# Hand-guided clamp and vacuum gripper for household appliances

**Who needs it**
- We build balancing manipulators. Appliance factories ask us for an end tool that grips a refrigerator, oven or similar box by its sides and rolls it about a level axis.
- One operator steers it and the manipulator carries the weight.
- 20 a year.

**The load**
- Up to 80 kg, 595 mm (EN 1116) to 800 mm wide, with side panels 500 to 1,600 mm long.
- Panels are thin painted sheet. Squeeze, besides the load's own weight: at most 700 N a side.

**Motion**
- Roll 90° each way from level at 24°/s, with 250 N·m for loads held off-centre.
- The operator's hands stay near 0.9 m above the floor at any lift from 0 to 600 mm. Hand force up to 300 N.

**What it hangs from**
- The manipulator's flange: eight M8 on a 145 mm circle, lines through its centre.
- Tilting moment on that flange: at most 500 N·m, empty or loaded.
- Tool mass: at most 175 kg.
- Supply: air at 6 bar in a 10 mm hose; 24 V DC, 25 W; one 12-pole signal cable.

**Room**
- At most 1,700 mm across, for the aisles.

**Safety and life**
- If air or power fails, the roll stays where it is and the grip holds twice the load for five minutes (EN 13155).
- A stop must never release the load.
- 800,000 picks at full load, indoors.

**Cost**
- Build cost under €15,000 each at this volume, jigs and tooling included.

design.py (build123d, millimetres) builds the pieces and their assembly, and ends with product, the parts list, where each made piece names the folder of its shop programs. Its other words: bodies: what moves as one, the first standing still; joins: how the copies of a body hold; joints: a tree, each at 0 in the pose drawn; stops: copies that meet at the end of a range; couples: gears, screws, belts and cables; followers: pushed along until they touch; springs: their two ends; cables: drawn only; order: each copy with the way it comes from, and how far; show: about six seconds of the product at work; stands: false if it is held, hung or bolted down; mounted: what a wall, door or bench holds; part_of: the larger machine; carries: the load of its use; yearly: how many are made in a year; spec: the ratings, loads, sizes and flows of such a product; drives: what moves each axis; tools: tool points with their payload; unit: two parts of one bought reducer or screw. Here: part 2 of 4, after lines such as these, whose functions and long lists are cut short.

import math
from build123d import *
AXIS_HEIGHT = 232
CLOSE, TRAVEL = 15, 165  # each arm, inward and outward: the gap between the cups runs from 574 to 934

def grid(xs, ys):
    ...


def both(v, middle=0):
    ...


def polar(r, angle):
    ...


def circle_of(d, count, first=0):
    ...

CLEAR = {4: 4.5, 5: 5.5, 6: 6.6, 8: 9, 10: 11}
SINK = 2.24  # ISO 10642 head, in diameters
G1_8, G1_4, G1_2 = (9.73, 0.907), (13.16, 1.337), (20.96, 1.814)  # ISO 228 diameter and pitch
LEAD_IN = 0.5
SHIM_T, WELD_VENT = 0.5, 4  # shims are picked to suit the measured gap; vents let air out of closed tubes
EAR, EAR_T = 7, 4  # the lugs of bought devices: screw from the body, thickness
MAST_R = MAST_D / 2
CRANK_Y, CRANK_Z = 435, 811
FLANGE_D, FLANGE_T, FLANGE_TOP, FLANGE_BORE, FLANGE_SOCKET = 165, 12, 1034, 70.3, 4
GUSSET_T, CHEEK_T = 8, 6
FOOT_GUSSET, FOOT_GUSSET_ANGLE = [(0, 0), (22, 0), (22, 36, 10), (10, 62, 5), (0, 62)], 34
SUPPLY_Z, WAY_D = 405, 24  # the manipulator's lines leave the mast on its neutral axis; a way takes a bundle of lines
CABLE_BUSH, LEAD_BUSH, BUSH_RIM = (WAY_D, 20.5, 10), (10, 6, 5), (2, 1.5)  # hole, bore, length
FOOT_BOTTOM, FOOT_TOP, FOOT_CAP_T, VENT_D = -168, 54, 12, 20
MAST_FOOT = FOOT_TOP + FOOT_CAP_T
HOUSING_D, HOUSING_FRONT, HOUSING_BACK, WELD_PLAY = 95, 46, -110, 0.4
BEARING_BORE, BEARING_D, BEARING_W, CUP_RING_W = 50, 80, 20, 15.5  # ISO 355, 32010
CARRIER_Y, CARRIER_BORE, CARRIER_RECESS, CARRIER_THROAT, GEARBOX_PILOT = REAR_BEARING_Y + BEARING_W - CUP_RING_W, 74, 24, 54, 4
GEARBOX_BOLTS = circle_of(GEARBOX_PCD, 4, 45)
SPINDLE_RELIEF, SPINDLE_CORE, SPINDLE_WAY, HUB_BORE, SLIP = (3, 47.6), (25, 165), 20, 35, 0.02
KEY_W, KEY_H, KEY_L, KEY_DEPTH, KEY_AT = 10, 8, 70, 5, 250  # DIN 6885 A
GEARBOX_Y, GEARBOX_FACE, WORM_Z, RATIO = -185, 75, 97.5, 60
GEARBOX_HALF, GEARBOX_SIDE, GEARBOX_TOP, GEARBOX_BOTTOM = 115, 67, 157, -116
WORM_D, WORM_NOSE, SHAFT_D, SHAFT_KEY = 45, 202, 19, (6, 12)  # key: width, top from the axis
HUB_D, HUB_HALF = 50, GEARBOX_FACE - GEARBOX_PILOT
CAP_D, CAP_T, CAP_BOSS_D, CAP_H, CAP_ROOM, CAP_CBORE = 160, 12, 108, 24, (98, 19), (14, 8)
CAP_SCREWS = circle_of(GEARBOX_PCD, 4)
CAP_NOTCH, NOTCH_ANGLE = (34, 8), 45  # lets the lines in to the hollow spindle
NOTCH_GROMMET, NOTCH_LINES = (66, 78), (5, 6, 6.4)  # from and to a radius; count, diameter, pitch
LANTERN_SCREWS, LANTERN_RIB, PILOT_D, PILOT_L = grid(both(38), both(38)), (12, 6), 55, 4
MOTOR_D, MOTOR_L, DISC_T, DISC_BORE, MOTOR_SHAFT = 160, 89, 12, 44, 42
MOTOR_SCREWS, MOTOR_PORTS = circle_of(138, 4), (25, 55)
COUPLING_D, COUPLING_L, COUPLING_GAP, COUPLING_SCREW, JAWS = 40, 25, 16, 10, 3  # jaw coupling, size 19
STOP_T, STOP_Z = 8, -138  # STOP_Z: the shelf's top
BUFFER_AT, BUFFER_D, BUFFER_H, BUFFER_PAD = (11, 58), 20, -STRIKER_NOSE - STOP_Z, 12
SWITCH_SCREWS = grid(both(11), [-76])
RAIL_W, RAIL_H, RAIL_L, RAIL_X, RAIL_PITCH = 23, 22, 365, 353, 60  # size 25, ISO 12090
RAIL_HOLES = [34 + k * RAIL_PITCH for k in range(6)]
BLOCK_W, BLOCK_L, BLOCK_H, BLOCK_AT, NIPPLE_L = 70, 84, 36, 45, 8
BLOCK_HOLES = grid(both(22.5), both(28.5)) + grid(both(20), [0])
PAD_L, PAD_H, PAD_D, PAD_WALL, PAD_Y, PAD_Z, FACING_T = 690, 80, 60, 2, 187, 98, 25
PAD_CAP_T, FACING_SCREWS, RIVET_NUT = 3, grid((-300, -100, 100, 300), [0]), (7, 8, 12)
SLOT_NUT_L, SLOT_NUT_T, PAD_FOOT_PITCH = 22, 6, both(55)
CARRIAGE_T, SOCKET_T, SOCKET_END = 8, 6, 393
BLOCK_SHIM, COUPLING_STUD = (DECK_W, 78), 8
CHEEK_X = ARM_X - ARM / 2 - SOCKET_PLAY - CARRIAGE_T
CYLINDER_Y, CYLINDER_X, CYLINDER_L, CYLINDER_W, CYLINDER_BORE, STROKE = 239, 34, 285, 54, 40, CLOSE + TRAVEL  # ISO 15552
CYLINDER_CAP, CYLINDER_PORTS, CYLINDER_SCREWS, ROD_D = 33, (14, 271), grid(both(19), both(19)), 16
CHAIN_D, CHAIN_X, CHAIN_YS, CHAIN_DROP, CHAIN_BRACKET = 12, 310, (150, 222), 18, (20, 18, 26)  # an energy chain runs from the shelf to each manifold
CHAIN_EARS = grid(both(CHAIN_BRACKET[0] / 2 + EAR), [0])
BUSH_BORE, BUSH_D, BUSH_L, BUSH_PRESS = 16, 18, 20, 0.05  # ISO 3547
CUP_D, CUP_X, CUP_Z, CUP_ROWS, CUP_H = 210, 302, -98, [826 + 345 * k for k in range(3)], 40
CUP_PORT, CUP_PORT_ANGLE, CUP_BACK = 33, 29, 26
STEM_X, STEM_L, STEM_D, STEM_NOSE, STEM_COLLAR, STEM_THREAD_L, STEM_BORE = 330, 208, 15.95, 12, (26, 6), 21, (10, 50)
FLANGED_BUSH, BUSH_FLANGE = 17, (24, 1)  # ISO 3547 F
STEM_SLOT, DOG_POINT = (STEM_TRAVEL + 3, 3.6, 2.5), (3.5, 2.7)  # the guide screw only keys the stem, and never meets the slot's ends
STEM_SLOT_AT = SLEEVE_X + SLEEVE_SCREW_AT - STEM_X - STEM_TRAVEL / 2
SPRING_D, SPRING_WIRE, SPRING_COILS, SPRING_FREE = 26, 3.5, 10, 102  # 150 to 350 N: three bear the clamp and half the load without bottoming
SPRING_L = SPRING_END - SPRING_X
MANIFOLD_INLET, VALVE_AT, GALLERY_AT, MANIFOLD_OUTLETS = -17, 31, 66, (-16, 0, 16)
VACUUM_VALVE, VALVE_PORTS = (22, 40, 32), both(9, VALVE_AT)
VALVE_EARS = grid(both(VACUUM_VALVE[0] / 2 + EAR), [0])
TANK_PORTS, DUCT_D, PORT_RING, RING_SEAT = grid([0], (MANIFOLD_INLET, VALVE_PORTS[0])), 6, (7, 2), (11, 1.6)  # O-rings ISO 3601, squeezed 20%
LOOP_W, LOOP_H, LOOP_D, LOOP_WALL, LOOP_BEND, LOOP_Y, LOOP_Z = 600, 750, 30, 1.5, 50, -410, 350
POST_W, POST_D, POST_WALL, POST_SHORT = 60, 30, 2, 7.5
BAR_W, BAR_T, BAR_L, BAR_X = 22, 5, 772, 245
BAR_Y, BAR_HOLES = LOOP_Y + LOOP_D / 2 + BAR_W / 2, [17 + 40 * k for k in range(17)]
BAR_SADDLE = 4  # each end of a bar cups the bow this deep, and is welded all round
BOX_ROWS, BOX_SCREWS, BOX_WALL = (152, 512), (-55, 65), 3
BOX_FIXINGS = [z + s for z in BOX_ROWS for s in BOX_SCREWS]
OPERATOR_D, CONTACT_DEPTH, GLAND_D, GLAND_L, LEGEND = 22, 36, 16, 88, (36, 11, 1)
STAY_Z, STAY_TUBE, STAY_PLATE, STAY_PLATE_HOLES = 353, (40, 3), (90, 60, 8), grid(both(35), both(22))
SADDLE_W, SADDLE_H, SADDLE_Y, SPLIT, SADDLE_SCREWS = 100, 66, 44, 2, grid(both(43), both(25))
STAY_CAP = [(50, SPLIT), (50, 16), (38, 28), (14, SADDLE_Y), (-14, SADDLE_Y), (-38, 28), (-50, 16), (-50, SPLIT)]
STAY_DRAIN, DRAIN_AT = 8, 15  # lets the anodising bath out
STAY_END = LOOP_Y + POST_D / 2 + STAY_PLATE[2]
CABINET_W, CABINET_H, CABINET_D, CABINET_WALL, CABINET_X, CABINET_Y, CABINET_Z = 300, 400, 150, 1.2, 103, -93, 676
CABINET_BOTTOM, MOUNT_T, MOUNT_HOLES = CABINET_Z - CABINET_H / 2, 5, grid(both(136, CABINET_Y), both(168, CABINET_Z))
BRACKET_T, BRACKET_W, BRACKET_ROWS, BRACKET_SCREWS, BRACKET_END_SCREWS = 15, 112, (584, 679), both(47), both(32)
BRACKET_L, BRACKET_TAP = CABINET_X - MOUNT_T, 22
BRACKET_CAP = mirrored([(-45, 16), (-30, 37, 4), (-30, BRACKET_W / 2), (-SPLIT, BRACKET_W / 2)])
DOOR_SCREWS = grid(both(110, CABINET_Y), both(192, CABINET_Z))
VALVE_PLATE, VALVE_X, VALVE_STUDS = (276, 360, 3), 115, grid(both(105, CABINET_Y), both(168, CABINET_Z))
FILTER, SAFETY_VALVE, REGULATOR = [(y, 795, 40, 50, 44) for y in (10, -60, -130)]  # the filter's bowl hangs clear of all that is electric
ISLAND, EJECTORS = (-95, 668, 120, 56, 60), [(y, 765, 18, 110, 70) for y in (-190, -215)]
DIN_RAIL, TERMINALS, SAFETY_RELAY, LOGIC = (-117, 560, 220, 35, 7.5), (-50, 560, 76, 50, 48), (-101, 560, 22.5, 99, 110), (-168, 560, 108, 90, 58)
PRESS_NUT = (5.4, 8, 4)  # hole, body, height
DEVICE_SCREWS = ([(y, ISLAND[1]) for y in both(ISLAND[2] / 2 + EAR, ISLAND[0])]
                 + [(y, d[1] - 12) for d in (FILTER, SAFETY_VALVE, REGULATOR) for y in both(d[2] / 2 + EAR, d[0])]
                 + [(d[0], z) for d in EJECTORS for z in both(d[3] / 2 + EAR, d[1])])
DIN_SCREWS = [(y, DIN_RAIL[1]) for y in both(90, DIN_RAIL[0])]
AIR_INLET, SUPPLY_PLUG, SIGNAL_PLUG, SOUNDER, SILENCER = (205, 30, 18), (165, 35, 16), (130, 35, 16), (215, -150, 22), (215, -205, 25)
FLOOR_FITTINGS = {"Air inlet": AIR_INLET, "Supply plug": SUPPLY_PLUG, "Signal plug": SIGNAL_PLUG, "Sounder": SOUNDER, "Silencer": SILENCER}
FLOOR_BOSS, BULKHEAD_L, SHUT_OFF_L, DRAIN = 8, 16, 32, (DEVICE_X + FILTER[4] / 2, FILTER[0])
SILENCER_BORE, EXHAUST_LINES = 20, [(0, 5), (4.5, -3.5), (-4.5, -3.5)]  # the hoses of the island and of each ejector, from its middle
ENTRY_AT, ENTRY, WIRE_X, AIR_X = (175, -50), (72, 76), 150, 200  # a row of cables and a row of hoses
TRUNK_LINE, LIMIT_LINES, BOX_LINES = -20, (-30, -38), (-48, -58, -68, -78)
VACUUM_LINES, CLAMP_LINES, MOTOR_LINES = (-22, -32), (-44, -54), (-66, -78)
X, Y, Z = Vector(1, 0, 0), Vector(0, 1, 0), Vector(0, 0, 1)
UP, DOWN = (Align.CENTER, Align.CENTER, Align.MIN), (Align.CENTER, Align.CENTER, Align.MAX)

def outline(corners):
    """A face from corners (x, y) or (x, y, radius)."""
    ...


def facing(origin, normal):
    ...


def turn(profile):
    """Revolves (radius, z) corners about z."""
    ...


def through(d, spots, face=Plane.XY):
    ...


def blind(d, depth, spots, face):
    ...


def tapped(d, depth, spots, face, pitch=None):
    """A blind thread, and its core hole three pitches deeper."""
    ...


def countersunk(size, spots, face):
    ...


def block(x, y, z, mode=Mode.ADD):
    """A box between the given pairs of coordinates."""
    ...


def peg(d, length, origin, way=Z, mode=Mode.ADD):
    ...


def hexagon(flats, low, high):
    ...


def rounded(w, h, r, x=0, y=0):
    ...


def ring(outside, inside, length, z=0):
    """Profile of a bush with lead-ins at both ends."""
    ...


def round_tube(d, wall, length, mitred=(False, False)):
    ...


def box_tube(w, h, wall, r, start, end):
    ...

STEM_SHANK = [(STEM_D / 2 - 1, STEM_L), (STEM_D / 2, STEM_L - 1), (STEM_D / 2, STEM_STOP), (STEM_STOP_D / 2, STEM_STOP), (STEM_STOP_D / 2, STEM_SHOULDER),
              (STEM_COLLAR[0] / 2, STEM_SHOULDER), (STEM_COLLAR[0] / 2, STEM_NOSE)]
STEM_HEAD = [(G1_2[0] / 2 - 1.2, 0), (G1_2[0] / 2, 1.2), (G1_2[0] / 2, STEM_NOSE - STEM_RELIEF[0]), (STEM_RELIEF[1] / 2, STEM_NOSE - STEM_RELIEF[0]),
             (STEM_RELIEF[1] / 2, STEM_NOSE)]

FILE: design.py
def make_stem():
    with BuildPart() as stem:
        turn([(0, STEM_L), *STEM_SHANK, *STEM_HEAD[::-1], (0, 0)])
        blind(*STEM_BORE, [(0, 0)], Plane.XY.offset(STEM_L))
        with BuildSketch(Plane((0, STEM_D / 2 - STEM_SLOT[2], STEM_SLOT_AT), Z, Y)):
            SlotCenterToCenter(*STEM_SLOT[:2])
        extrude(amount=STEM_D, mode=Mode.SUBTRACT)
    return stem.part


def make_stem_spring():
    return round_tube(SPRING_D, SPRING_WIRE, SPRING_L)


# ---------------------------------------------------------------- handle

def make_handle_bow():
    """Half of the loop; the two are butt welded at the post."""
    with BuildPart() as bow:
        with BuildLine():
            FilletPolyline((0, -LOOP_H / 2), (LOOP_W / 2, -LOOP_H / 2), (LOOP_W / 2, LOOP_H / 2), (0, LOOP_H / 2), radius=LOOP_BEND)
        with BuildSketch(Plane.YZ.shift_origin((0, -LOOP_H / 2, 0))):
            Circle(LOOP_D / 2)
            Circle(LOOP_D / 2 - LOOP_WALL, mode=Mode.SUBTRACT)
        sweep()
        peg(WELD_VENT, LOOP_D, (DRAIN_AT, -LOOP_H / 2, 0), Y, Mode.SUBTRACT)
    return bow.part


POST_END = LOOP_H / 2 - POST_SHORT
POST_VENT = 2 * DRAIN_AT - POST_END


def make_handle_post():
    with BuildPart() as post:
        add(box_tube(POST_W, POST_D, POST_WALL, 1.5 * POST_WALL, -POST_END, POST_END))
        through(LOOP_D, grid([0], both(LOOP_H / 2)), Plane.YZ)
        peg(WELD_VENT, POST_D, (0, 0, POST_VENT), Y, Mode.SUBTRACT)
    return post.part


def box_bar(side):
    """The two hands differ in the face that is countersunk."""
    ends, horn = both(LOOP_H / 2, LOOP_Z), BAR_W / 2 + BAR_SADDLE
    with BuildPart() as bar:
        with BuildSketch():
            with Locations((0, LOOP_Z)):
                SlotOverall(BAR_L, BAR_W, rotation=90)
            with Locations(*grid([-side * horn / 2], ends)):
                Rectangle(horn, BAR_W)
            with Locations(*grid([side * (LOOP_Y - BAR_Y)], ends)):
                Circle(LOOP_D / 2, mode=Mode.SUBTRACT)
        extrude(amount=BAR_T)
        through(CLEAR[5], grid([0], BAR_HOLES))
        countersunk(5, grid([0], BOX_FIXINGS), Plane.XY.offset(BAR_T))
    return bar.part


def make_box_bar():
    return box_bar(1)


def make_near_box_bar():
    return box_bar(-1)


STAY_L = -SADDLE_Y - STAY_END
STAY_DRAINS = (DRAIN_AT, STAY_L - DRAIN_AT)


def make_stay_tube():
    side, wall = STAY_TUBE
    with BuildPart() as tube:
        add(box_tube(side, side, wall, wall + 1, 0, STAY_L))
        for z in STAY_DRAINS:
            peg(STAY_DRAIN, side, (0, 0, z), -Y, Mode.SUBTRACT)
    return tube.part


def make_stay_plate():
    with BuildPart() as plate:
        extrude(outline(rounded(*STAY_PLATE[:2], 4)), STAY_PLATE[2])
        through(CLEAR[6], STAY_PLATE_HOLES)
    return plate.part


def make_stay_saddle():
    with BuildPart() as saddle:
        block(both(SADDLE_W / 2), (-SADDLE_Y, -SPLIT), both(SADDLE_H / 2))
        Hole(MAST_R)
        through(CLEAR[6], SADDLE_SCREWS, Plane.XZ)
    return saddle.part


def make_stay_cap():
    with BuildPart() as cap:
        extrude(outline(STAY_CAP), SADDLE_H / 2, both=True)
        Hole(MAST_R)
        through(6, SADDLE_SCREWS, Plane.XZ)
    return cap.part


# ---------------------------------------------------------------- cabinet

def make_cabinet_bracket():
    with BuildPart() as bracket:
        block((SPLIT, BRACKET_L), both(BRACKET_W / 2), (0, BRACKET_T))
        Hole(MAST_R)
        tapped(8, BRACKET_TAP, grid(BRACKET_SCREWS, [0]), facing((SPLIT, 0, BRACKET_T / 2), -X))
        tapped(6, BRACKET_TAP, grid(BRACKET_END_SCREWS, [0]), facing((BRACKET_L, 0, BRACKET_T / 2), X))
    return bracket.part


def make_bracket_cap():
    with BuildPart() as cap:
        extrude(outline(BRACKET_CAP), BRACKET_T)
        Hole(MAST_R)
        through(CLEAR[8], grid(BRACKET_SCREWS, [BRACKET_T / 2]), Plane.YZ)
    return cap.part


MOUNT_SCREWS = grid(BRACKET_END_SCREWS, BRACKET_ROWS)


def make_mount_plate():
    with BuildPart() as plate:
        extrude(outline(rounded(CABINET_W, CABINET_H, 3, CABINET_Y, CABINET_Z)), MOUNT_T)
        through(4, MOUNT_HOLES)
        countersunk(6, MOUNT_SCREWS, Plane.XY.offset(MOUNT_T))
    return plate.part


def make_valve_plate():
    with BuildPart() as plate:
        extrude(outline(rounded(*VALVE_PLATE[:2], 6, CABINET_Y, CABINET_Z)), VALVE_PLATE[2])
        through(CLEAR[6], VALVE_STUDS)
        through(PRESS_NUT[0], DEVICE_SCREWS + DIN_SCREWS)
    return plate.part


# ---------------------------------------------------------------- standard parts

SOCKET_HEAD = {4: (7, 3), 5: (8.5, 4), 6: (10, 5), 8: (13, 6), 10: (16, 8)}  # head, key
WASHER = {8: (16, 8.4, 1.6), 10: (20, 10.5, 2)}
SEAL_PRESS, LIP_PRESS, RUBBER_PRESS = 0.15, 0.5, 0.3


def shank(d, length):
    c = min(0.6, 0.12 * d)
    return [(d / 2, c - length), (d / 2 - c, -length), (0, -length)]


def socket(key, top, depth):
    extrude(Plane.XY.offset(top) * outline(circle_of(key / math.cos(math.pi / 6), 6)), -depth, mode=Mode.SUBTRACT)


def make_cap_screw(d, length, washer=False):
    """ISO 4762; with a captive washer DIN 6900."""
    head, key = SOCKET_HEAD[d]
    wide, _, t = WASHER[d] if washer else (0, 0, 0)
    seat = [(head / 2, t), (wide / 2, t), (wide / 2, 0)] if washer else [(head / 2, 0)]
    with BuildPart() as screw:
        turn([(0, t + d), (head / 2 - d / 12, t + d), (head / 2, t + 0.9 * d), *seat, (d / 2, 0), *shank(d, length - t)])
        socket(key, t + d, 0.55 * d)
    return screw.part


def make_sunk_screw(d, length):
    with BuildPart() as screw:
        turn([(0, 0), (SINK * d / 2, 0), (d / 2, -(SINK - 1) * d / 2), *shank(d, length)])
        socket(0.6 * d, 0, 0.44 * d)
    return screw.part


def make_button_screw(d, length):
    with BuildPart() as screw:
        turn([(0, 0.55 * d), (0.39 * d, 0.55 * d), (0.86 * d, 0.22 * d), (0.95 * d, 0.08 * d), (0.95 * d, 0), (d / 2, 0), *shank(d, length)])
        socket(0.6 * d, 0.55 * d, 0.33 * d)
    return screw.part


def make_set_screw(d, length):
    with BuildPart() as screw:
        turn([(0, 0), (d / 2, 0), *shank(d, length)])
        socket(d / 2, 0, 0.39 * length)
    return screw.part


def make_dog_screw(d, length):
    """ISO 4028."""
    r, tip = DOG_POINT[0] / 2, DOG_POINT[1]
    with BuildPart() as screw:
        turn([(0, 0), (d / 2, 0), (d / 2, tip + 0.5 - length), (r, tip - length), (r, -length), (0, -length)])
        socket(d / 2, 0, 0.6 * d)
    return screw.part


def make_nut(d, flats, high, collar=0):
    corner, c = flats / math.sqrt(3), 0.062 * flats
    with BuildPart() as nut:
        hexagon(flats, 0, high)
        revolve(Plane.XZ * outline([(0, 0), (flats / 2, 0), (corner + 0.1, c), (corner + 0.1, high - c), (flats / 2, high), (0, high)]), Axis.Z,
                mode=Mode.INTERSECT)
        if collar:
            with Locations((0, 0, high)):
                Cone(0.47 * flats, 0.4 * flats, collar, align=UP)
        Hole(d / 2)
    return nut.part


def make_plain_ring(outside, inside, length):
    return round_tube(outside, (outside - inside) / 2, length)


def make_flanged_bush():
    """The flange lies under z = 0."""
    r, b, (wide, t) = (BUSH_D + BUSH_PRESS) / 2, BUSH_BORE / 2, BUSH_FLANGE
    with BuildPart() as bush:
        turn([(b, -t), (wide / 2, -t), (wide / 2, 0), (r, 0), (r, FLANGED_BUSH - t), (b, FLANGED_BUSH - t)])
    return bush.part


def make_rivet_nut():
    """As set, with its bulge behind the wall."""
    r, head, length = RIVET_NUT[0] / 2, RIVET_NUT[1] / 2, RIVET_NUT[2]
    with BuildPart() as nut:
        turn([(2.8, 0), (head, 0), (r, r - head), (r, -PAD_WALL), (r + 1, -PAD_WALL), (r + 1, -PAD_WALL - 1.5), (r, -PAD_WALL - 1.5), (r, -length),
              (2.5, -length), (2.5, -4), (2.8, -4)])
    return nut.part


def make_cable_bush(hole, bore, length):
    r, b, (rim, t) = hole / 2 + RUBBER_PRESS, bore / 2, BUSH_RIM
    with BuildPart() as bush:
        turn([(b, t, 1), (r + rim, t), (r + rim, 0), (r, 0), (r, LEAD_IN - length), (r - LEAD_IN, -length), (b, -length)])
    return bush.part


def make_cap_grommet():
    """Grips a row of lines that run along x."""
    (wide, high), (count, d, pitch) = CAP_NOTCH, NOTCH_LINES
    with BuildPart() as grommet:
        block(NOTCH_GROMMET, both(wide / 2 + RUBBER_PRESS), (0, high))
        with BuildSketch(Plane.YZ.shift_origin((0, 0, high / 2))):
            SlotCenterToCenter((count - 1) * pitch, d)
        extrude(amount=CAP_D, mode=Mode.SUBTRACT)
    return grommet.part


def slot_nut_nose(slot):
    return slot["lip"] - 1


def make_slot_nut(slot):
    """Its shoulders lie on z = 0, its nose stands in the slot's mouth."""
    with BuildPart() as nut:
        Box(SLOT_NUT_L, slot["wide"] - 1.5, SLOT_NUT_T, align=DOWN)
        Box(SLOT_NUT_L, slot["mouth"] - 0.2, slot_nut_nose(slot), align=UP)
        Hole(4)
    return nut.part


def make_press_nut():
    hole, body, high = PRESS_NUT
    with BuildPart() as nut:
        Cylinder(body / 2, high, align=DOWN)
        Cylinder(hole / 2 + 0.04, 1.4, align=UP)
        Hole(2)
    return nut.part


def make_o_ring(bore, cord):
    with BuildPart() as seal:
        Torus((bore + cord) / 2, cord / 2)
    return seal.part


def make_dowel(d, length):
    with BuildPart() as pin:
        Cylinder(d / 2, length, align=UP)
        chamfer(pin.edges().filter_by(GeomType.CIRCLE), d / 10)
    return pin.part


def make_key():
    with BuildPart() as key:
        with BuildSketch():
            SlotOverall(KEY_L, KEY_W)
        extrude(amount=KEY_H)
    return key.part


def make_lip_seal(shaft, outside, wide):
    """Drawn free: the lip presses on the shaft and the jacket in the bore."""
    r, b = outside / 2 + SEAL_PRESS, shaft / 2
    with BuildPart() as seal:
        turn([(b + 1, 0), (r, 0), (r, wide), (r - 2, wide), (r - 2, 2), (b + 3, 2), (b + 3, wide - 1), (b + 1, wide - 1), (b - LIP_PRESS, wide - 3)])
    return seal.part


def raceway(bearing, z, play=0):
    """A point of the cup's raceway, z from the cone's back face."""
    _, wide, _, small_end, lean = bearing
    return small_end / 2 + (wide - z) * math.tan(math.radians(lean)) - play, z


def make_bearing_cone(bearing):
    """Inner ring with its rollers and cage."""
    bore, wide, cup_wide, *_ = bearing
    b, rollers = bore / 2, [raceway(bearing, z, 0.05) for z in (wide - cup_wide, wide - 1)]
    with BuildPart() as cone:
        turn([(b + 1, 0), (b + 6.5, 0), (b + 6.5, 2), (37.5, 2), *rollers, (b + 3, wide), (b, wide), (b, 1)])
    return cone.part


def make_bearing_cup(bearing):
    _, wide, cup_wide, *_ = bearing
    front, r = wide - cup_wide, BEARING_D / 2
    with BuildPart() as cup:
        turn([raceway(bearing, front), (r, front), (r, wide), raceway(bearing, wide)])
    return cup.part


def make_lock_nut():
    with BuildPart() as nut:
        turn([(BEARING_BORE / 2, 0), (30.5, 0), (35, 2.5), (35, 11), (BEARING_BORE / 2, 11)])
        with PolarLocations(35, 4):
            Box(5, 6, 30, mode=Mode.SUBTRACT)
    return nut.part


# ---------------------------------------------------------------- worm gearbox and motor; output along y, worm along x

HUB_BEARING, HUB_SEAL, WORM_BEARING, WORM_SEAL = (HUB_D, 80, 16, 40), (HUB_D, 72, 8, 60), (25, 52, 16, 64), (25, 52, 8, 104)  # bore, outside, width, from the middle


def make_gearbox_case():
    half, side, top, low = GEARBOX_HALF, GEARBOX_SIDE, GEARBOX_TOP, GEARBOX_BOTTOM
    with BuildPart() as case:
        block(both(98), both(62), (low + 12, 90))
        block(both(half), both(side), (80, top - 4))
        block((-half, -90), both(50), both(50, WORM_Z))
        for s in (-1, 1):
            block((s * 57, s * half), both(side), (100, top))
            block((s * 55, s * half), both(side), (low, -52))
        peg(170, 2 * GEARBOX_FACE, (0, -GEARBOX_FACE, 0), Y)
        peg(PILOT_D, PILOT_L, (-half, 0, WORM_Z), -X)
        for s in (-1, 1):  # cooling ribs and foot pockets
            for z in (-26, -2, 22):
                block((s * 95, s * 99), both(63), both(1, z), Mode.SUBTRACT)
            for x in (-36, -12, 12, 36):
                block(both(2, x), (s * 7, s * side), (top - 8, top), Mode.SUBTRACT)
            face = Plane.XZ.offset(s * side)
            for m in (-1, 1):
                for x in (3, 15, 27):
                    groove = [(x, 92), (x + 6, 92), (x + 6, 118), (x + 26, 144), (x + 19, 144), (x, 120)]
                    extrude(face * outline([(m * u, v) for u, v in groove]), 5, both=True, mode=Mode.SUBTRACT)
                pockets = ([(58, 112, 3), (107, 112, 3), (107, 148, 3), (62, 148, 3)], [(58, 88, 2), (107, 88, 2), (107, 105, 2), (50, 105, 2)],
                           [(106, -60), (106, -107), (62, -107), (62, -96), (30, -96), (72, -60)])
                for pocket in pockets:
                    extrude(face * outline([(m * u, *v) for u, *v in pocket]), 12, both=True, mode=Mode.SUBTRACT)
        blind(13, 12, grid(both(80), both(55)), Plane.XY.offset(top))
        blind(13, 12, grid(both(84), both(55)), facing((0, 0, low), -Z))
        peg(168, 72, (0, -36, 0), Y, Mode.SUBTRACT)  # oil room
        block(both(WORM_BEARING[3]), both(36), (40, WORM_Z + 40), Mode.SUBTRACT)
        peg(WORM_BEARING[1], 2 * half, (half, 0, WORM_Z), -X, Mode.SUBTRACT)
        peg(40, PILOT_L, (-half, 0, WORM_Z), -X, Mode.SUBTRACT)
        peg(HUB_BEARING[1], 112, (0, -56, 0), Y, Mode.SUBTRACT)
        peg(HUB_SEAL[1], 2 * GEARBOX_FACE, (0, -GEARBOX_FACE, 0), Y, Mode.SUBTRACT)
        blind(BEARING_D, GEARBOX_PILOT, [(0, 0)], facing(Y * GEARBOX_FACE, Y))
        blind(10, 20, GEARBOX_BOLTS, facing(Y * GEARBOX_FACE, Y))
        blind(8, 20, CAP_SCREWS, facing(-Y * GEARBOX_FACE, -Y))
        blind(8, 16, LANTERN_SCREWS, facing((-half, 0, WORM_Z), -X))
    return case.part


def make_wheel_hub():
    with BuildPart() as hub:
        turn([(HUB_BORE / 2, -HUB_HALF), (HUB_D / 2, -HUB_HALF), (HUB_D / 2, -40), (31, -40), (31, -8), (58, -8), (58, 8), (31, 8), (31, 40), (HUB_D / 2, 40),
              (HUB_D / 2, HUB_HALF), (HUB_BORE / 2, HUB_HALF)])
        block(both(KEY_W / 2), (0, HUB_BORE / 2 + 3.3), both(HUB_HALF), Mode.SUBTRACT)
    return hub.part


def make_worm_wheel():
    # The bronze rim, at its pitch throat; the teeth are shallow notches
    r = WORM_Z - WORM_D / 2
    with BuildPart() as wheel:
        turn([(58, -16), (r + 4, -16), (r + 4, 16), (58, 16)])
        Torus(WORM_Z, WORM_D / 2 + 0.3, mode=Mode.SUBTRACT)
        with PolarLocations(r + 2, RATIO):
            Box(10, 3.5, 40, mode=Mode.SUBTRACT)
    return wheel.part


def make_worm():
    # Along z, toward the motor; the thread is drawn as rings
    r, b, lead = WORM_D / 2, WORM_BEARING[0] / 2, 2.5 * math.pi
    rings = [p for k in range(-4, 5) for p in ((r - 3, k * lead - 3), (r, k * lead - 2), (r, k * lead + 2), (r - 3, k * lead + 3))]
    with BuildPart() as worm:
        turn([(0, -82), (b, -82), (b, -WORM_BEARING[3]), (16, -WORM_BEARING[3]), (16, -38), *rings, (16, 38), (16, WORM_BEARING[3]), (b, WORM_BEARING[3]),
              (b, 170),
              (SHAFT_D / 2, 170), (SHAFT_D / 2, WORM_NOSE - 1), (SHAFT_D / 2 - 1, WORM_NOSE), (0, WORM_NOSE)])
        block((0, SHAFT_KEY[1]), both(SHAFT_KEY[0] / 2), (WORM_NOSE - 26, WORM_NOSE - 2))
    return worm.part


def make_gearbox_bearing(bore, outside, wide, _):
    b, r = bore / 2 + 0.03, outside / 2
    third = (r - b) / 3
    with BuildPart() as bearing:
        turn([(b, 0), (b + third, 0), (b + third, 2), (r - third, 2), (r - third, 0), (r, 0), (r, wide), (r - third, wide), (r - third, wide - 2),
              (b + third, wide - 2), (b + third, wide), (b, wide)])
    return bearing.part


def make_blind_cap():
    with BuildPart() as cap:
        Cylinder(WORM_SEAL[1] / 2, WORM_SEAL[2], align=UP)
    return cap.part


def make_motor_case():
    """The mounting face is z = 0, the shaft points to +z."""
    with BuildPart() as case:
        Cylinder(MOTOR_D / 2, MOTOR_L, align=DOWN)
        chamfer(case.edges().filter_by(GeomType.CIRCLE), 1)
        peg(DISC_BORE - 0.05, PILOT_L, (0, 0, 0))
        peg(SHAFT_D + 0.1, 20, (0, 0, PILOT_L), -Z, Mode.SUBTRACT)
        peg(60.2, 50.2, (0, 0, -14.9), -Z, Mode.SUBTRACT)
        blind(6, 14, MOTOR_SCREWS, Plane.XY)
        back = Plane((0, 0, -MOTOR_L), X, -Z)
        blind(11.5, 12, circle_of(22, 2, -35), back)
        blind(4, 8, circle_of(20, 2, 35), back)
        for z in MOTOR_PORTS:
            blind(G1_4[0], 12, [(0, 0)], facing((MOTOR_D / 2, 0, -z), X))
            blind(20, 1, [(0, 0)], facing((MOTOR_D / 2, 0, -z), X))
    return case.part


def make_motor_rotor():
    with BuildPart() as rotor:
        turn([(0, -65), (30, -65), (30, -15), (SHAFT_D / 2, -15), (SHAFT_D / 2, MOTOR_SHAFT - 1), (SHAFT_D / 2 - 1, MOTOR_SHAFT), (0, MOTOR_SHAFT)])
        block((0, SHAFT_KEY[1]), both(SHAFT_KEY[0] / 2), (MOTOR_SHAFT - 26, MOTOR_SHAFT - 2))
    return rotor.part


JAW_ANGLE, JAW_ROOT = 90 / JAWS, COUPLING_D / 4


def jaws(count, first, z, length):
    """Sectors of the coupling's ring, about the z axis."""
    section = Plane.XZ * outline([(JAW_ROOT, z), (COUPLING_D / 2, z), (COUPLING_D / 2, z + length), (JAW_ROOT, z + length)])
    for k in range(count):
        revolve(Rot(0, 0, first + k * 360 / count - JAW_ANGLE / 2) * section, Axis.Z, JAW_ANGLE)


def make_coupling():
    """One hub; its keyway lies toward +x and its jaws toward +z."""
    with BuildPart() as hub:
        turn(ring(COUPLING_D, SHAFT_D, COUPLING_L)[:3] + [(COUPLING_D / 2, COUPLING_L), (SHAFT_D / 2, COUPLING_L), (SHAFT_D / 2, LEAD_IN)])
        jaws(JAWS, JAW_ANGLE, COUPLING_L, COUPLING_GAP - 2)
        block((0, SHAFT_KEY[1] + 0.3), both(SHAFT_KEY[0] / 2), (0, COUPLING_L), Mode.SUBTRACT)
        peg(6, COUPLING_D, (0, 0, COUPLING_SCREW), -X, Mode.SUBTRACT)
    return hub.part


def make_coupling_spider():
    with BuildPart() as spider:
        peg(2 * JAW_ROOT, COUPLING_GAP, (0, 0, 0))
        jaws(2 * JAWS, 0, 0, COUPLING_GAP)
    return spider.part


def make_buffer():
    # The pad is drawn pressed flush with the steel rim, which takes the stall load
    pad = BUFFER_PAD / 2
    with BuildPart() as buffer:
        turn([(0, BUFFER_H), (pad - 0.5, BUFFER_H), (pad - 0.5, BUFFER_H - 2), (pad, BUFFER_H - 2), (pad, BUFFER_H), (BUFFER_D / 2 - LEAD_IN, BUFFER_H),
              (BUFFER_D / 2, BUFFER_H - LEAD_IN), (BUFFER_D / 2, 0), (4, 0), *shank(8, STOP_T)])
        for side in both(BUFFER_D / 2):  # spanner flats
            block(both(1.5, side), both(BUFFER_D), (0, BUFFER_H), Mode.SUBTRACT)
    return buffer.part


SWITCH_BODY, LEVER_AT, LEVER_L, LEVER_LEAN, ROLLER_D = (30, 30, 62), 69, 24, 25, 10
SWITCH_GLAND, LEVER_TRAVEL = (12, 10), 29  # it trips at 15 degrees and stands at 23 on the stop
SWITCH_Z = STOP_Z - STOP_T + SWITCH_SCREWS[0][1]


def make_limit_switch():
    """Its back is y = 0 and its screws lie on z = 0."""
    w, d, h = SWITCH_BODY
    with BuildPart() as switch:
        extrude(Plane.XZ * outline(rounded(w, h, 3, 0, h / 2 - 8)), -d)
        block(both(10), (4, d - 2), (h - 8, LEVER_AT + 6))
        peg(6, 12, (0, d - 2, LEVER_AT), Y)
        blind(4, 12, grid([x for x, _ in SWITCH_SCREWS], [0]), Plane.XZ)
        peg(*SWITCH_GLAND, (w / 2, d / 2, SWITCH_GLAND[0]), X)
    return switch.part


def make_switch_lever():
    with BuildPart() as lever:
        extrude(outline([(-6, -6, 5), (6, -6, 5), (3.5, LEVER_L + 3, 3), (-3.5, LEVER_L + 3, 3)]), 3)
        peg(ROLLER_D, 6, (0, LEVER_L, 3))
        Hole(3.03)
    return lever.part


# ---------------------------------------------------------------- guides, cylinders and cups

def rail_section(play=0):
    w, h = RAIL_W / 2 + play, RAIL_H + play
    half = [(w, 0), (w, 6), (w - 3, 9), (w - 3, 13), (w, 16), (w, h - 2), (w - 2, h)]
    return half + [(-y, z) for y, z in half[::-1]]


def make_rail():
    with BuildPart() as rail:
        extrude(Plane.YZ * outline(rail_section()), RAIL_L)
        with Locations(Plane.XY.offset(RAIL_H)), Locations(*grid(RAIL_HOLES, [0])):
            CounterBoreHole(3.5, 5.5, 9)
    return rail.part

def make_block():
    """A steel body between two end caps and wipers; its grease nipple points to +x."""
    w, h, end = BLOCK_W / 2, BLOCK_H, BLOCK_L / 2
    with BuildPart() as runner:
        extrude(Plane.YZ * outline([(24, 5.5), (24, h - 16), (w, h - 13), (w, h), (-w, h), (-w, h - 13), (-24, h - 16), (-24, 5.5)]), 29, both=True)
        extrude(Plane.YZ * outline([(23.5, 6), (23.5, h - 1, 3), (-23.5, h - 1, 3), (-23.5, 6)]), end - 3, both=True)
        extrude(Plane.YZ * outline([(22.5, 7), (22.5, h - 2, 3), (-22.5, h - 2, 3), (-22.5, 7)]), end, both=True)
        extrude(Plane.YZ * outline(rail_section(0.05)), BLOCK_L, both=True, mode=Mode.SUBTRACT)
        for way in (X, -X):
            blind(5, 2, grid(both(17), [0]), facing(way * end + Z * 15, way))
        nipple = facing((end, 0, h - 7), X)
        extrude(nipple * outline(circle_of(9, 6)), 3)
        peg(5, NIPPLE_L, nipple.origin, X)
        blind(8, 11, BLOCK_HOLES, Plane.XY.offset(h))
    return runner.part


def make_cylinder():
    """Along z from its rear face; the ports look to -y."""
    w, length, cap = CYLINDER_W, CYLINDER_L, CYLINDER_CAP
    with BuildPart() as barrel:
        extrude(outline(rounded(w - 4, w - 4, 9)), length)
        for z in (0, length - cap + 1):
            extrude(Plane.XY.offset(z) * outline(rounded(w, w, 4)), cap - 1)
        peg(35, 18, (0, 0, length))
        peg(CYLINDER_BORE, STROKE + 40, (0, 0, cap), Z, Mode.SUBTRACT)
        peg(ROD_D + 0.1, 60, (0, 0, length - cap - 1), Z, Mode.SUBTRACT)
        for z, way in zip(CYLINDER_PORTS, (Z, -Z)):
            blind(G1_4[0], 11, [(0, 0)], facing((0, -w / 2, z), -Y))
            peg(5, 14, (0, -w / 2, z), Y, Mode.SUBTRACT)
            peg(4, 22, (0, -14, z), way, Mode.SUBTRACT)
        blind(6, 16, CYLINDER_SCREWS, Plane.XY.offset(length))
        blind(6, 16, CYLINDER_SCREWS, facing((0, 0, 0), -Z))
        block(both(2.5, 14), (-w / 2, -w / 2 + 8), (cap - 1, length - cap + 1), Mode.SUBTRACT)  # sensor slot
    return barrel.part


ROD_SHOULDER, ROD_THREAD, ROD_IN = CYLINDER_L + 30, 24, 16


def make_piston_rod():
    piston = CYLINDER_BORE / 2 - 0.05
    with BuildPart() as rod:
        turn([(0, CYLINDER_CAP), (piston, CYLINDER_CAP), (piston, CYLINDER_CAP + 40), (ROD_D / 2, CYLINDER_CAP + 40), (ROD_D / 2, ROD_SHOULDER),
              (6, ROD_SHOULDER),
              (6, ROD_SHOULDER + ROD_THREAD), (0, ROD_SHOULDER + ROD_THREAD)])
    return rod.part


ROD_COUPLING_L = CHEEK_X - CYLINDER_X - CLOSE - ROD_SHOULDER - ROD_THREAD + ROD_IN


def make_rod_coupling():
    with BuildPart() as coupling:
        turn([(0, ROD_COUPLING_L), (9, ROD_COUPLING_L), (9, 20), (11, 18), (11, 0), (COUPLING_STUD / 2, 0), *shank(COUPLING_STUD, CARRIAGE_T)])
        hexagon(19, 24, ROD_COUPLING_L - 2)
        blind(12, ROD_IN + 2, [(0, 0)], Plane.XY.offset(ROD_COUPLING_L))
    return coupling.part


def make_reed_switch():
    with BuildPart() as reed:
        Box(26, 5, 6, align=UP)
    return reed.part


def make_cup():
    """The lip lies on z = 0."""
    r = CUP_D / 2
    with BuildPart() as cup:
        turn([(r, 0), (r, 2), (88, 11), (86, 13), (86, 21), (84, 22), (76, 22), (76, 12), (0, 12), (0, 7), (15, 7), (15, 8.5), (17, 8.5), (17, 7), (80, 7),
              (80, 9), (82, 9), (82, 6), (r - 3, 0)])
        through(7, [(CUP_PORT, 0)])
        through(14, [(0, 0)])
    return cup.part


def make_cup_disc():
    with BuildPart() as disc:
        turn([(0, 7), (7, 7), (7, 12), (76, 12), (76, 22), (72, 22), (72, 17), (44, 17), (44, CUP_BACK), (18, CUP_BACK), (18, CUP_H), (0, CUP_H)])
        peg(7, 4, (0, 0, 7), Z, Mode.SUBTRACT)
        blind(G1_2[0], STEM_NOSE + 1, [(0, 0)], Plane.XY.offset(CUP_H))
        blind(G1_8[0], 9, [(CUP_PORT, 0)], Plane.XY.offset(CUP_BACK))
        through(6, [(CUP_PORT, 0)])
    return disc.part


def make_fitting(thread, hose, kind="straight", high=16):
    """A push-in fitting on z = 0: straight, or with one (elbow) or two (tee) sockets along x."""
    flats, reach = round(thread[0]) + 3, 16
    with BuildPart() as fitting:
        peg(thread[0], 6, (0, 0, 0), -Z)
        hexagon(flats, 0, 5)
        peg(hose + 5, high, (0, 0, 0))
        ways = {"straight": [], "elbow": [X], "tee": [X, -X]}[kind]
        if ways:
            peg(hose + 6, hose + 7, (0, 0, high - hose / 2 - 3.5))
        for way in ways:
            peg(hose + 5, reach, (0, 0, high), way)
        for way in ways:
            peg(hose - 2, reach, (0, 0, high), way, Mode.SUBTRACT)
            peg(hose, 8, way * reach + Z * high, -way, Mode.SUBTRACT)
        peg(hose - 1.5, high + 6 + bool(ways) * hose / 2, (0, 0, -6), Z, Mode.SUBTRACT)
        if not ways:
            peg(hose, 8, (0, 0, high), -Z, Mode.SUBTRACT)
    return fitting.part


PORT_HIGH, CHECK_HIGH, FITTING_H, CUP_VALVE_H, VACUUM_SWITCH_H = 40, 54, 16, 30, 32
CUP_VALVE_SPINDLE = (6, 14, 8)  # diameter, from the seat, top from the axis


def make_check_valve():
    """Screws into a cylinder's port; the sockets for its pilot and its feed point to +x."""
    with BuildPart() as valve:
        add(make_fitting(G1_4, 6, "elbow", CHECK_HIGH))
        peg(18, PORT_HIGH - 10, (0, 0, 16))
        peg(11, FITTING_H, (0, 0, PORT_HIGH), X)
        peg(6, 8, (FITTING_H, 0, PORT_HIGH), -X, Mode.SUBTRACT)
        peg(4.5, CHECK_HIGH, (0, 0, 0), Z, Mode.SUBTRACT)
    return valve.part


def make_cup_valve():
    """Its slotted spindle points to +y."""
    d, middle, top = CUP_VALVE_SPINDLE
    with BuildPart() as valve:
        add(make_fitting(G1_8, 6, high=CUP_VALVE_H))
        peg(d, top / 2, (0, top, middle), -Y)
        block(both(0.5), (top - 1.5, top), both(d, middle), Mode.SUBTRACT)
    return valve.part


def make_vacuum_switch():
    with BuildPart() as switch:
        peg(G1_8[0], 6, (0, 0, 0), -Z)
        hexagon(14, 0, 6)
        peg(16, VACUUM_SWITCH_H - 6, (0, 0, 6))
        peg(3, 8, (0, 0, -6), Z, Mode.SUBTRACT)
    return switch.part


def make_air_inlet():
    """The sleeve of its shut-off lies outside, over z = 0."""
    with BuildPart() as union:
        peg(AIR_INLET[2], BULKHEAD_L, (0, 0, 0), -Z)
        hexagon(22, 0, 5)
        peg(16, SHUT_OFF_L, (0, 0, 0))
        peg(26, 14, (0, 0, 9))
        Hole(4)
        for way, end in ((Z, SHUT_OFF_L), (-Z, BULKHEAD_L)):
            peg(10, 12, way * end, -way, Mode.SUBTRACT)
    return union.part


def make_plug(pins, pin_d):
    """M12, A-coded, IEC 61076-2-101."""
    with BuildPart() as plug:
        peg(SUPPLY_PLUG[2], BULKHEAD_L, (0, 0, 0), -Z)
        hexagon(18, 0, 4)
        peg(12, BULKHEAD_L, (0, 0, 0))
        peg(8.4, 10, (0, 0, BULKHEAD_L), -Z, Mode.SUBTRACT)
        block((3.4, 4.5), both(0.7), (6, BULKHEAD_L - 1))  # key
        for x, y in pins:
            peg(pin_d, 7, (x, y, 6))
    return plug.part


def make_sounder():
    with BuildPart() as sounder:
        turn([(0, 10), (13, 10), (15, 8), (15, 0), (SOUNDER[2] / 2, 0), (SOUNDER[2] / 2, -FLOOR_BOSS), (9.5, -FLOOR_BOSS), (9.5, -CONTACT_DEPTH),
              (0, -CONTACT_DEPTH)])
        blind(3, 4, circle_of(12, 6), Plane.XY.offset(10))
    return sounder.part


def make_silencer():
    with BuildPart() as silencer:
        peg(SILENCER[2], FLOOR_BOSS, (0, 0, 0), -Z)
        hexagon(30, 0, 6)
        peg(28, 20, (0, 0, 0))
        peg(SILENCER_BORE, 25, (0, 0, -FLOOR_BOSS), Z, Mode.SUBTRACT)
        for way in (X, Y):
            through(9, [(0, 0)], facing(Z * 12, way))
    return silencer.part


# ---------------------------------------------------------------- controls

def box_fixings(box):
    return [(BAR_Y - box["front"], z) for z in BOX_SCREWS]


def box_lid_screws(box):
    return [(s * (box["w"] / 2 - 7), s * (box["h"] / 2 - 7)) for s in (-1, 1)]


def box_gland(box, side):
    return side * (box["w"] / 2 - box["gland"][0]), box["gland"][1]


def make_button_box(box, side):
    """Its front is y = 0; it hangs on the bar by the wall on the given side."""
    w, d, h, t = box["w"], box["d"] - BOX_WALL, box["h"], BOX_WALL
    with BuildPart() as body:
        block(both(w / 2), (0, d), both(h / 2))
        fillet(body.edges().filter_by(Axis.Z).group_by(Axis.Y)[0], 3)
        block(both(w / 2 - t), (t, d), both(h / 2 - t), Mode.SUBTRACT)
        for x, z in box_lid_screws(box):
            block(both(5, x), (d - 14, d), both(5, z))
        for y, z in box_fixings(box):
            peg(12, 9, (side * w / 2, y, z), -side * X)
            peg(5, 9, (side * w / 2, y, z), -side * X, Mode.SUBTRACT)
        blind(OPERATOR_D + 0.3, t, grid([0], box["holes"]), Plane.XZ)
        blind(GLAND_D, t, [box_gland(box, side)], Plane.XY.offset(h / 2))
        for x, z in box_lid_screws(box):
            peg(4, 12, (x, d, z), -Y, Mode.SUBTRACT)
    return body.part


def make_box_lid(box):
    with BuildPart() as lid:
        block(both(box["w"] / 2), (0, BOX_WALL), both(box["h"] / 2))
        through(CLEAR[4], box_lid_screws(box), Plane.XZ)
    return lid.part


def make_operator(kind):
    """A 22 mm operator, IEC 60947-5-1; the panel's face is z = 0."""
    heads = {"mushroom": [(0, 33), (11, 32.5), (14, 31), (14, 21), (6, 21), (6, 6), (12, 5), (12, 0)],
             "metal": [(0, 15), (8, 14), (10, 11), (14, 10), (15, 7), (15, 0)],
             "selector": [(0, 16), (13, 16), (15, 13), (15, 0)],
             "lever": [(0, 42), (5, 41), (7, 38), (7, 32), (5.5, 30), (9, 27), (10, 21), (13, 19), (13, 14), (16, 11), (16, 0)],
             "lamp": [(0, 9), (11, 8), (14.5, 5), (14.5, 0)]}
    with BuildPart() as operator:
        turn([*heads[kind], (OPERATOR_D / 2, 0), (OPERATOR_D / 2, -14), (9.5, -14), (9.5, -CONTACT_DEPTH), (0, -CONTACT_DEPTH)])
        if kind == "selector":
            extrude(Plane.YZ * outline([(-13, 15), (13, 15), (5, 42, 3), (-5, 42, 3)]), 4, both=True)
    return operator.part


def make_legend():
    with BuildPart() as plate:
        Box(*LEGEND, align=UP)
    return plate.part


def make_spiral_gland():
    coils = [p for k in range(9) for z in [34 + 6 * k] for p in ((6, z), (7.5, z + 1), (7.5, z + 4), (6, z + 5))]
    with BuildPart() as gland:
        turn([(0, -8), (GLAND_D / 2, -8), (GLAND_D / 2, 0), (9, 0), (9, 10), (10.5, 11), (10.5, 26), (8, 32), *coils[:-1], (6, GLAND_L), (0, GLAND_L)])
        hexagon(20, 0, 6)
        Hole(3.2)
    return gland.part


CABINET_FRONT = CABINET_X + CABINET_D - 2


def make_cabinet():
    t, ys, zs = CABINET_WALL, both(CABINET_W / 2, CABINET_Y), both(CABINET_H / 2, CABINET_Z)
    back, floor = Plane.YZ.offset(CABINET_X + t), Plane.XY.offset(CABINET_BOTTOM + FLOOR_BOSS)
    with BuildPart() as cabinet:
        block((CABINET_X, CABINET_FRONT), ys, zs)
        fillet(cabinet.edges().filter_by(Axis.X), 3)
        block((CABINET_X + t, CABINET_FRONT - 4), both(CABINET_W / 2 - t, CABINET_Y), both(CABINET_H / 2 - t, CABINET_Z), Mode.SUBTRACT)
        block((CABINET_FRONT - 5, CABINET_FRONT), both(143, CABINET_Y), both(186, CABINET_Z), Mode.SUBTRACT)
        for y, z in VALVE_STUDS:
            peg(12, VALVE_X - CABINET_X, (CABINET_X, y, z), X)
        for x, y, thread in FLOOR_FITTINGS.values():
            peg(thread + 9, FLOOR_BOSS, (x, y, CABINET_BOTTOM))
            blind(thread, FLOOR_BOSS, [(x, y)], floor)
        blind(6, 10, VALVE_STUDS, Plane.YZ.offset(VALVE_X))
        blind(CLEAR[4], t, MOUNT_HOLES, back)
        blind(4, 4, DOOR_SCREWS, Plane.YZ.offset(CABINET_FRONT))
        blind(LEAD_BUSH[0], FLOOR_BOSS, [DRAIN], floor)
        block(both(ENTRY[0] / 2, ENTRY_AT[0]), both(ENTRY[1] / 2, ENTRY_AT[1]), both(2, CABINET_BOTTOM), Mode.SUBTRACT)
    return cabinet.part


def make_cabinet_door():
    with BuildPart() as door:
        extrude(outline(rounded(CABINET_W - 2, CABINET_H - 2, 3, CABINET_Y, CABINET_Z)), 1.5)
        through(CLEAR[4], DOOR_SCREWS)
    return door.part


def make_cable_entry():
    with BuildPart() as entry:
        Box(ENTRY[0] + 8, ENTRY[1] + 8, 4, align=DOWN)
        Box(*[side + 2 * RUBBER_PRESS for side in ENTRY], 6, align=UP)
        for d, x, lines in ((8, AIR_X, MOTOR_LINES), (6, AIR_X, VACUUM_LINES + CLAMP_LINES), (4, WIRE_X, LIMIT_LINES), (6, WIRE_X, (TRUNK_LINE, *BOX_LINES))):
            through(d, [(x - ENTRY_AT[0], y - ENTRY_AT[1]) for y in lines])
    return entry.part


# The devices stand on z = 0, their width along x.
def ears(spots):
    for x, y in spots:
        block(both(EAR, x), both(EAR, y), (0, EAR_T))
    through(CLEAR[4], spots)


def make_valve_island():
    _, _, w, h, d = ISLAND
    with BuildPart() as island:
        block(both(w / 2), both(h / 2), (0, d - 18))
        with GridLocations(32, 0, 3, 1):
            Box(29, h - 4, d, align=UP)
        ears(grid(both(w / 2 + EAR), [0]))
    return island.part


BOWL_L = 58


def make_regulator(bowl):
    _, _, w, h, d = FILTER
    with BuildPart() as regulator:
        block(both(w / 2), both(h / 2), (0, d))
        peg(30, 32, (0, h / 2, d / 2), Y)
        peg(26, 8, (0, 8, d))  # gauge
        if bowl:
            peg(34, BOWL_L, (0, -h / 2, d / 2), -Y)
        ears(grid(both(w / 2 + EAR), [-12]))
    return regulator.part


def make_safety_valve():
    _, _, w, h, d = SAFETY_VALVE
    with BuildPart() as valve:
        block(both(w / 2), both(h / 2), (0, d))
        for x in both(w / 4):  # a coil for each channel
            block(both(w / 4 - 1, x), (h / 2, h / 2 + 24), (10, d - 4))
        ears(grid(both(w / 2 + EAR), [-12]))
    return valve.part


def make_vacuum_valve():
    w, length, h = VACUUM_VALVE
    with BuildPart() as valve:
        block(both(w / 2), both(length / 2), (0, h / 2))
        for y in both(length / 4):  # hold and release coils
            block(both(w / 2 - 1), both(length / 4 - 1, y), (h / 2, h))
        ears(VALVE_EARS)
        for y in VALVE_PORTS:
            peg(DUCT_D, h / 4, (0, y - VALVE_AT, 0), Z, Mode.SUBTRACT)
    return valve.part


def make_chain_bracket():
    with BuildPart() as bracket:
        Box(*CHAIN_BRACKET, align=UP)
        through(CHAIN_D, [(0, CHAIN_DROP)], Plane.YZ)
        ears(CHAIN_EARS)
    return bracket.part


def make_sensor_box(device, sockets=0):
    _, _, w, h, d = device
    with BuildPart() as box:
        extrude(outline(rounded(w, h, 3)), d)
        if sockets:
            with Locations((0, 0, d)), GridLocations(w / sockets * 2, h / 2, sockets // 2, 2):
                Hole(4, 6)
        ears(grid(both(w / 2 + EAR), [0]))
    return box.part


def make_ejector():
    _, _, w, h, d = EJECTORS[0]
    with BuildPart() as ejector:
        block(both(w / 2), both(h / 2), (0, d))
        block(both(w / 2 - 1), (10, h / 2 - 4), (d, d + 14))  # vacuum switch
        peg(14, 34, (0, -h / 2 + 6, d + 5), Y)  # filter
        ears(grid([0], both(h / 2 + EAR)))
    return ejector.part


def make_din_rail():
    """IEC 60715, 35 x 7.5."""
    _, _, length, w, h = DIN_RAIL
    half = [(13.5, 0), (13.5, h - 1), (w / 2, h - 1), (w / 2, h), (12.5, h), (12.5, 1)]
    with BuildPart() as rail:
        extrude(Plane.YZ * outline(half + [(-y, z) for y, z in half[::-1]]), length / 2, both=True)
        through(CLEAR[4], [(y - DIN_RAIL[0], 0) for y, _ in DIN_SCREWS])
    return rail.part


def make_rail_device(device, ways=0):
    """A housing that clips over the DIN rail; ways: the count of a terminal row."""
    _, _, w, h, d = device
    top = DIN_RAIL[4]
    with BuildPart() as housing:
        block(both(w / 2), both(h / 2), (top - 4, d - 14))
        block(both(w / 2), both(h / 4), (top, d))
        block(both(w), both(DIN_RAIL[3] / 2), (top - 1, top), Mode.SUBTRACT)
        block(both(w), both(DIN_RAIL[3] / 2 - 0.6), (0, top), Mode.SUBTRACT)
        if ways:
            with Locations((0, 0, d)), GridLocations(w / ways, 0, ways - 1, 1):
                Box(0.8, h, 36, mode=Mode.SUBTRACT)
    return housing.part


# ---------------------------------------------------------------- where the copies stand

COPIES = []  # name, piece, lot, body, place; a lot goes in as one step
SIDES = (("near", -1), ("far", 1))
LIFT, NOTCH_WAY = Z * AXIS_HEIGHT, X.rotate(Axis.Y, -NOTCH_ANGLE)


def at(x, y, z, up=Z, along=None):
    return Location(Plane((x, y, z), along or facing((0, 0, 0), up).x_dir, up))


def put(piece, body, spots, lot=None):
    for spot in spots:
        number = len(places(piece)) + 1
        COPIES.append((f"{piece}-{number}", piece, lot or piece, body, Location(LIFT) * spot))


def places(piece):
    return [c[4] for c in COPIES if c[1] == piece]


def copies(piece, shape):
    return [place * shape for place in places(piece)]


def names(*lots):
    """The copies of these lots, or of these pieces."""
    return [c[0] for lot in lots for c in COPIES if lot in c[1:3]]


def plate_across(x, t, y=0, z=0):
    """A plate drawn in y and z, from x outward by its thickness."""
    return at(min(x, x + math.copysign(t, x)), y, z, X)


def radial(way, radius, t, y, z):
    """An upright gusset that points along way."""
    side = way.cross(Z)
    return at(*(Vector(0, y, z) + way * radius - side * t / 2), side, way)


def place_mast():
    under_flange = FLANGE_TOP - FLANGE_T
    put("Mast tube", "frame", [at(0, 0, MAST_FOOT, Z, Y)])
    put("Crank tube", "frame", [at(0, 0, CRANK_Z, Y, Z)])
    put("Drop tube", "frame", [at(0, CRANK_Y, CRANK_Z, Z, Y)])
    put("Cable bush", "frame", [at(MAST_R, 0, SUPPLY_Z, X)], "mast bush")
    put("Top flange", "frame", [at(0, CRANK_Y, under_flange)])
    put("Flange gusset", "frame", [radial(way, MAST_R, GUSSET_T, CRANK_Y, under_flange) for way in (X, Y, -X, -Y)])
    for side, s in SIDES:
        put("Mast cheek", "frame", [plate_across(s * MAST_R, CHEEK_T, 0, CRANK_Z)], f"{side} cheeks")
        put("Drop cheek", "frame", [plate_across(s * MAST_R, CHEEK_T, CRANK_Y, CRANK_Z)], f"{side} cheeks")
    put("Foot cap", "frame", [at(0, 0, FOOT_TOP)])
    put("Foot gusset", "frame", [radial(Vector(*polar(1, a + half)), MAST_R, GUSSET_T, 0, MAST_FOOT) for half in (0, 180) for a in both(FOOT_GUSSET_ANGLE)])
    put("Foot tube", "frame", [at(0, 0, 0)])
    put("Spindle housing", "frame", [at(0, HOUSING_FRONT, 0, -Y)])
    put("Gearbox flange", "frame", [at(0, HOUSING_BACK, 0, Y)])


MOTOR_ELBOWS = (X, X.rotate(Axis.Y, 35))
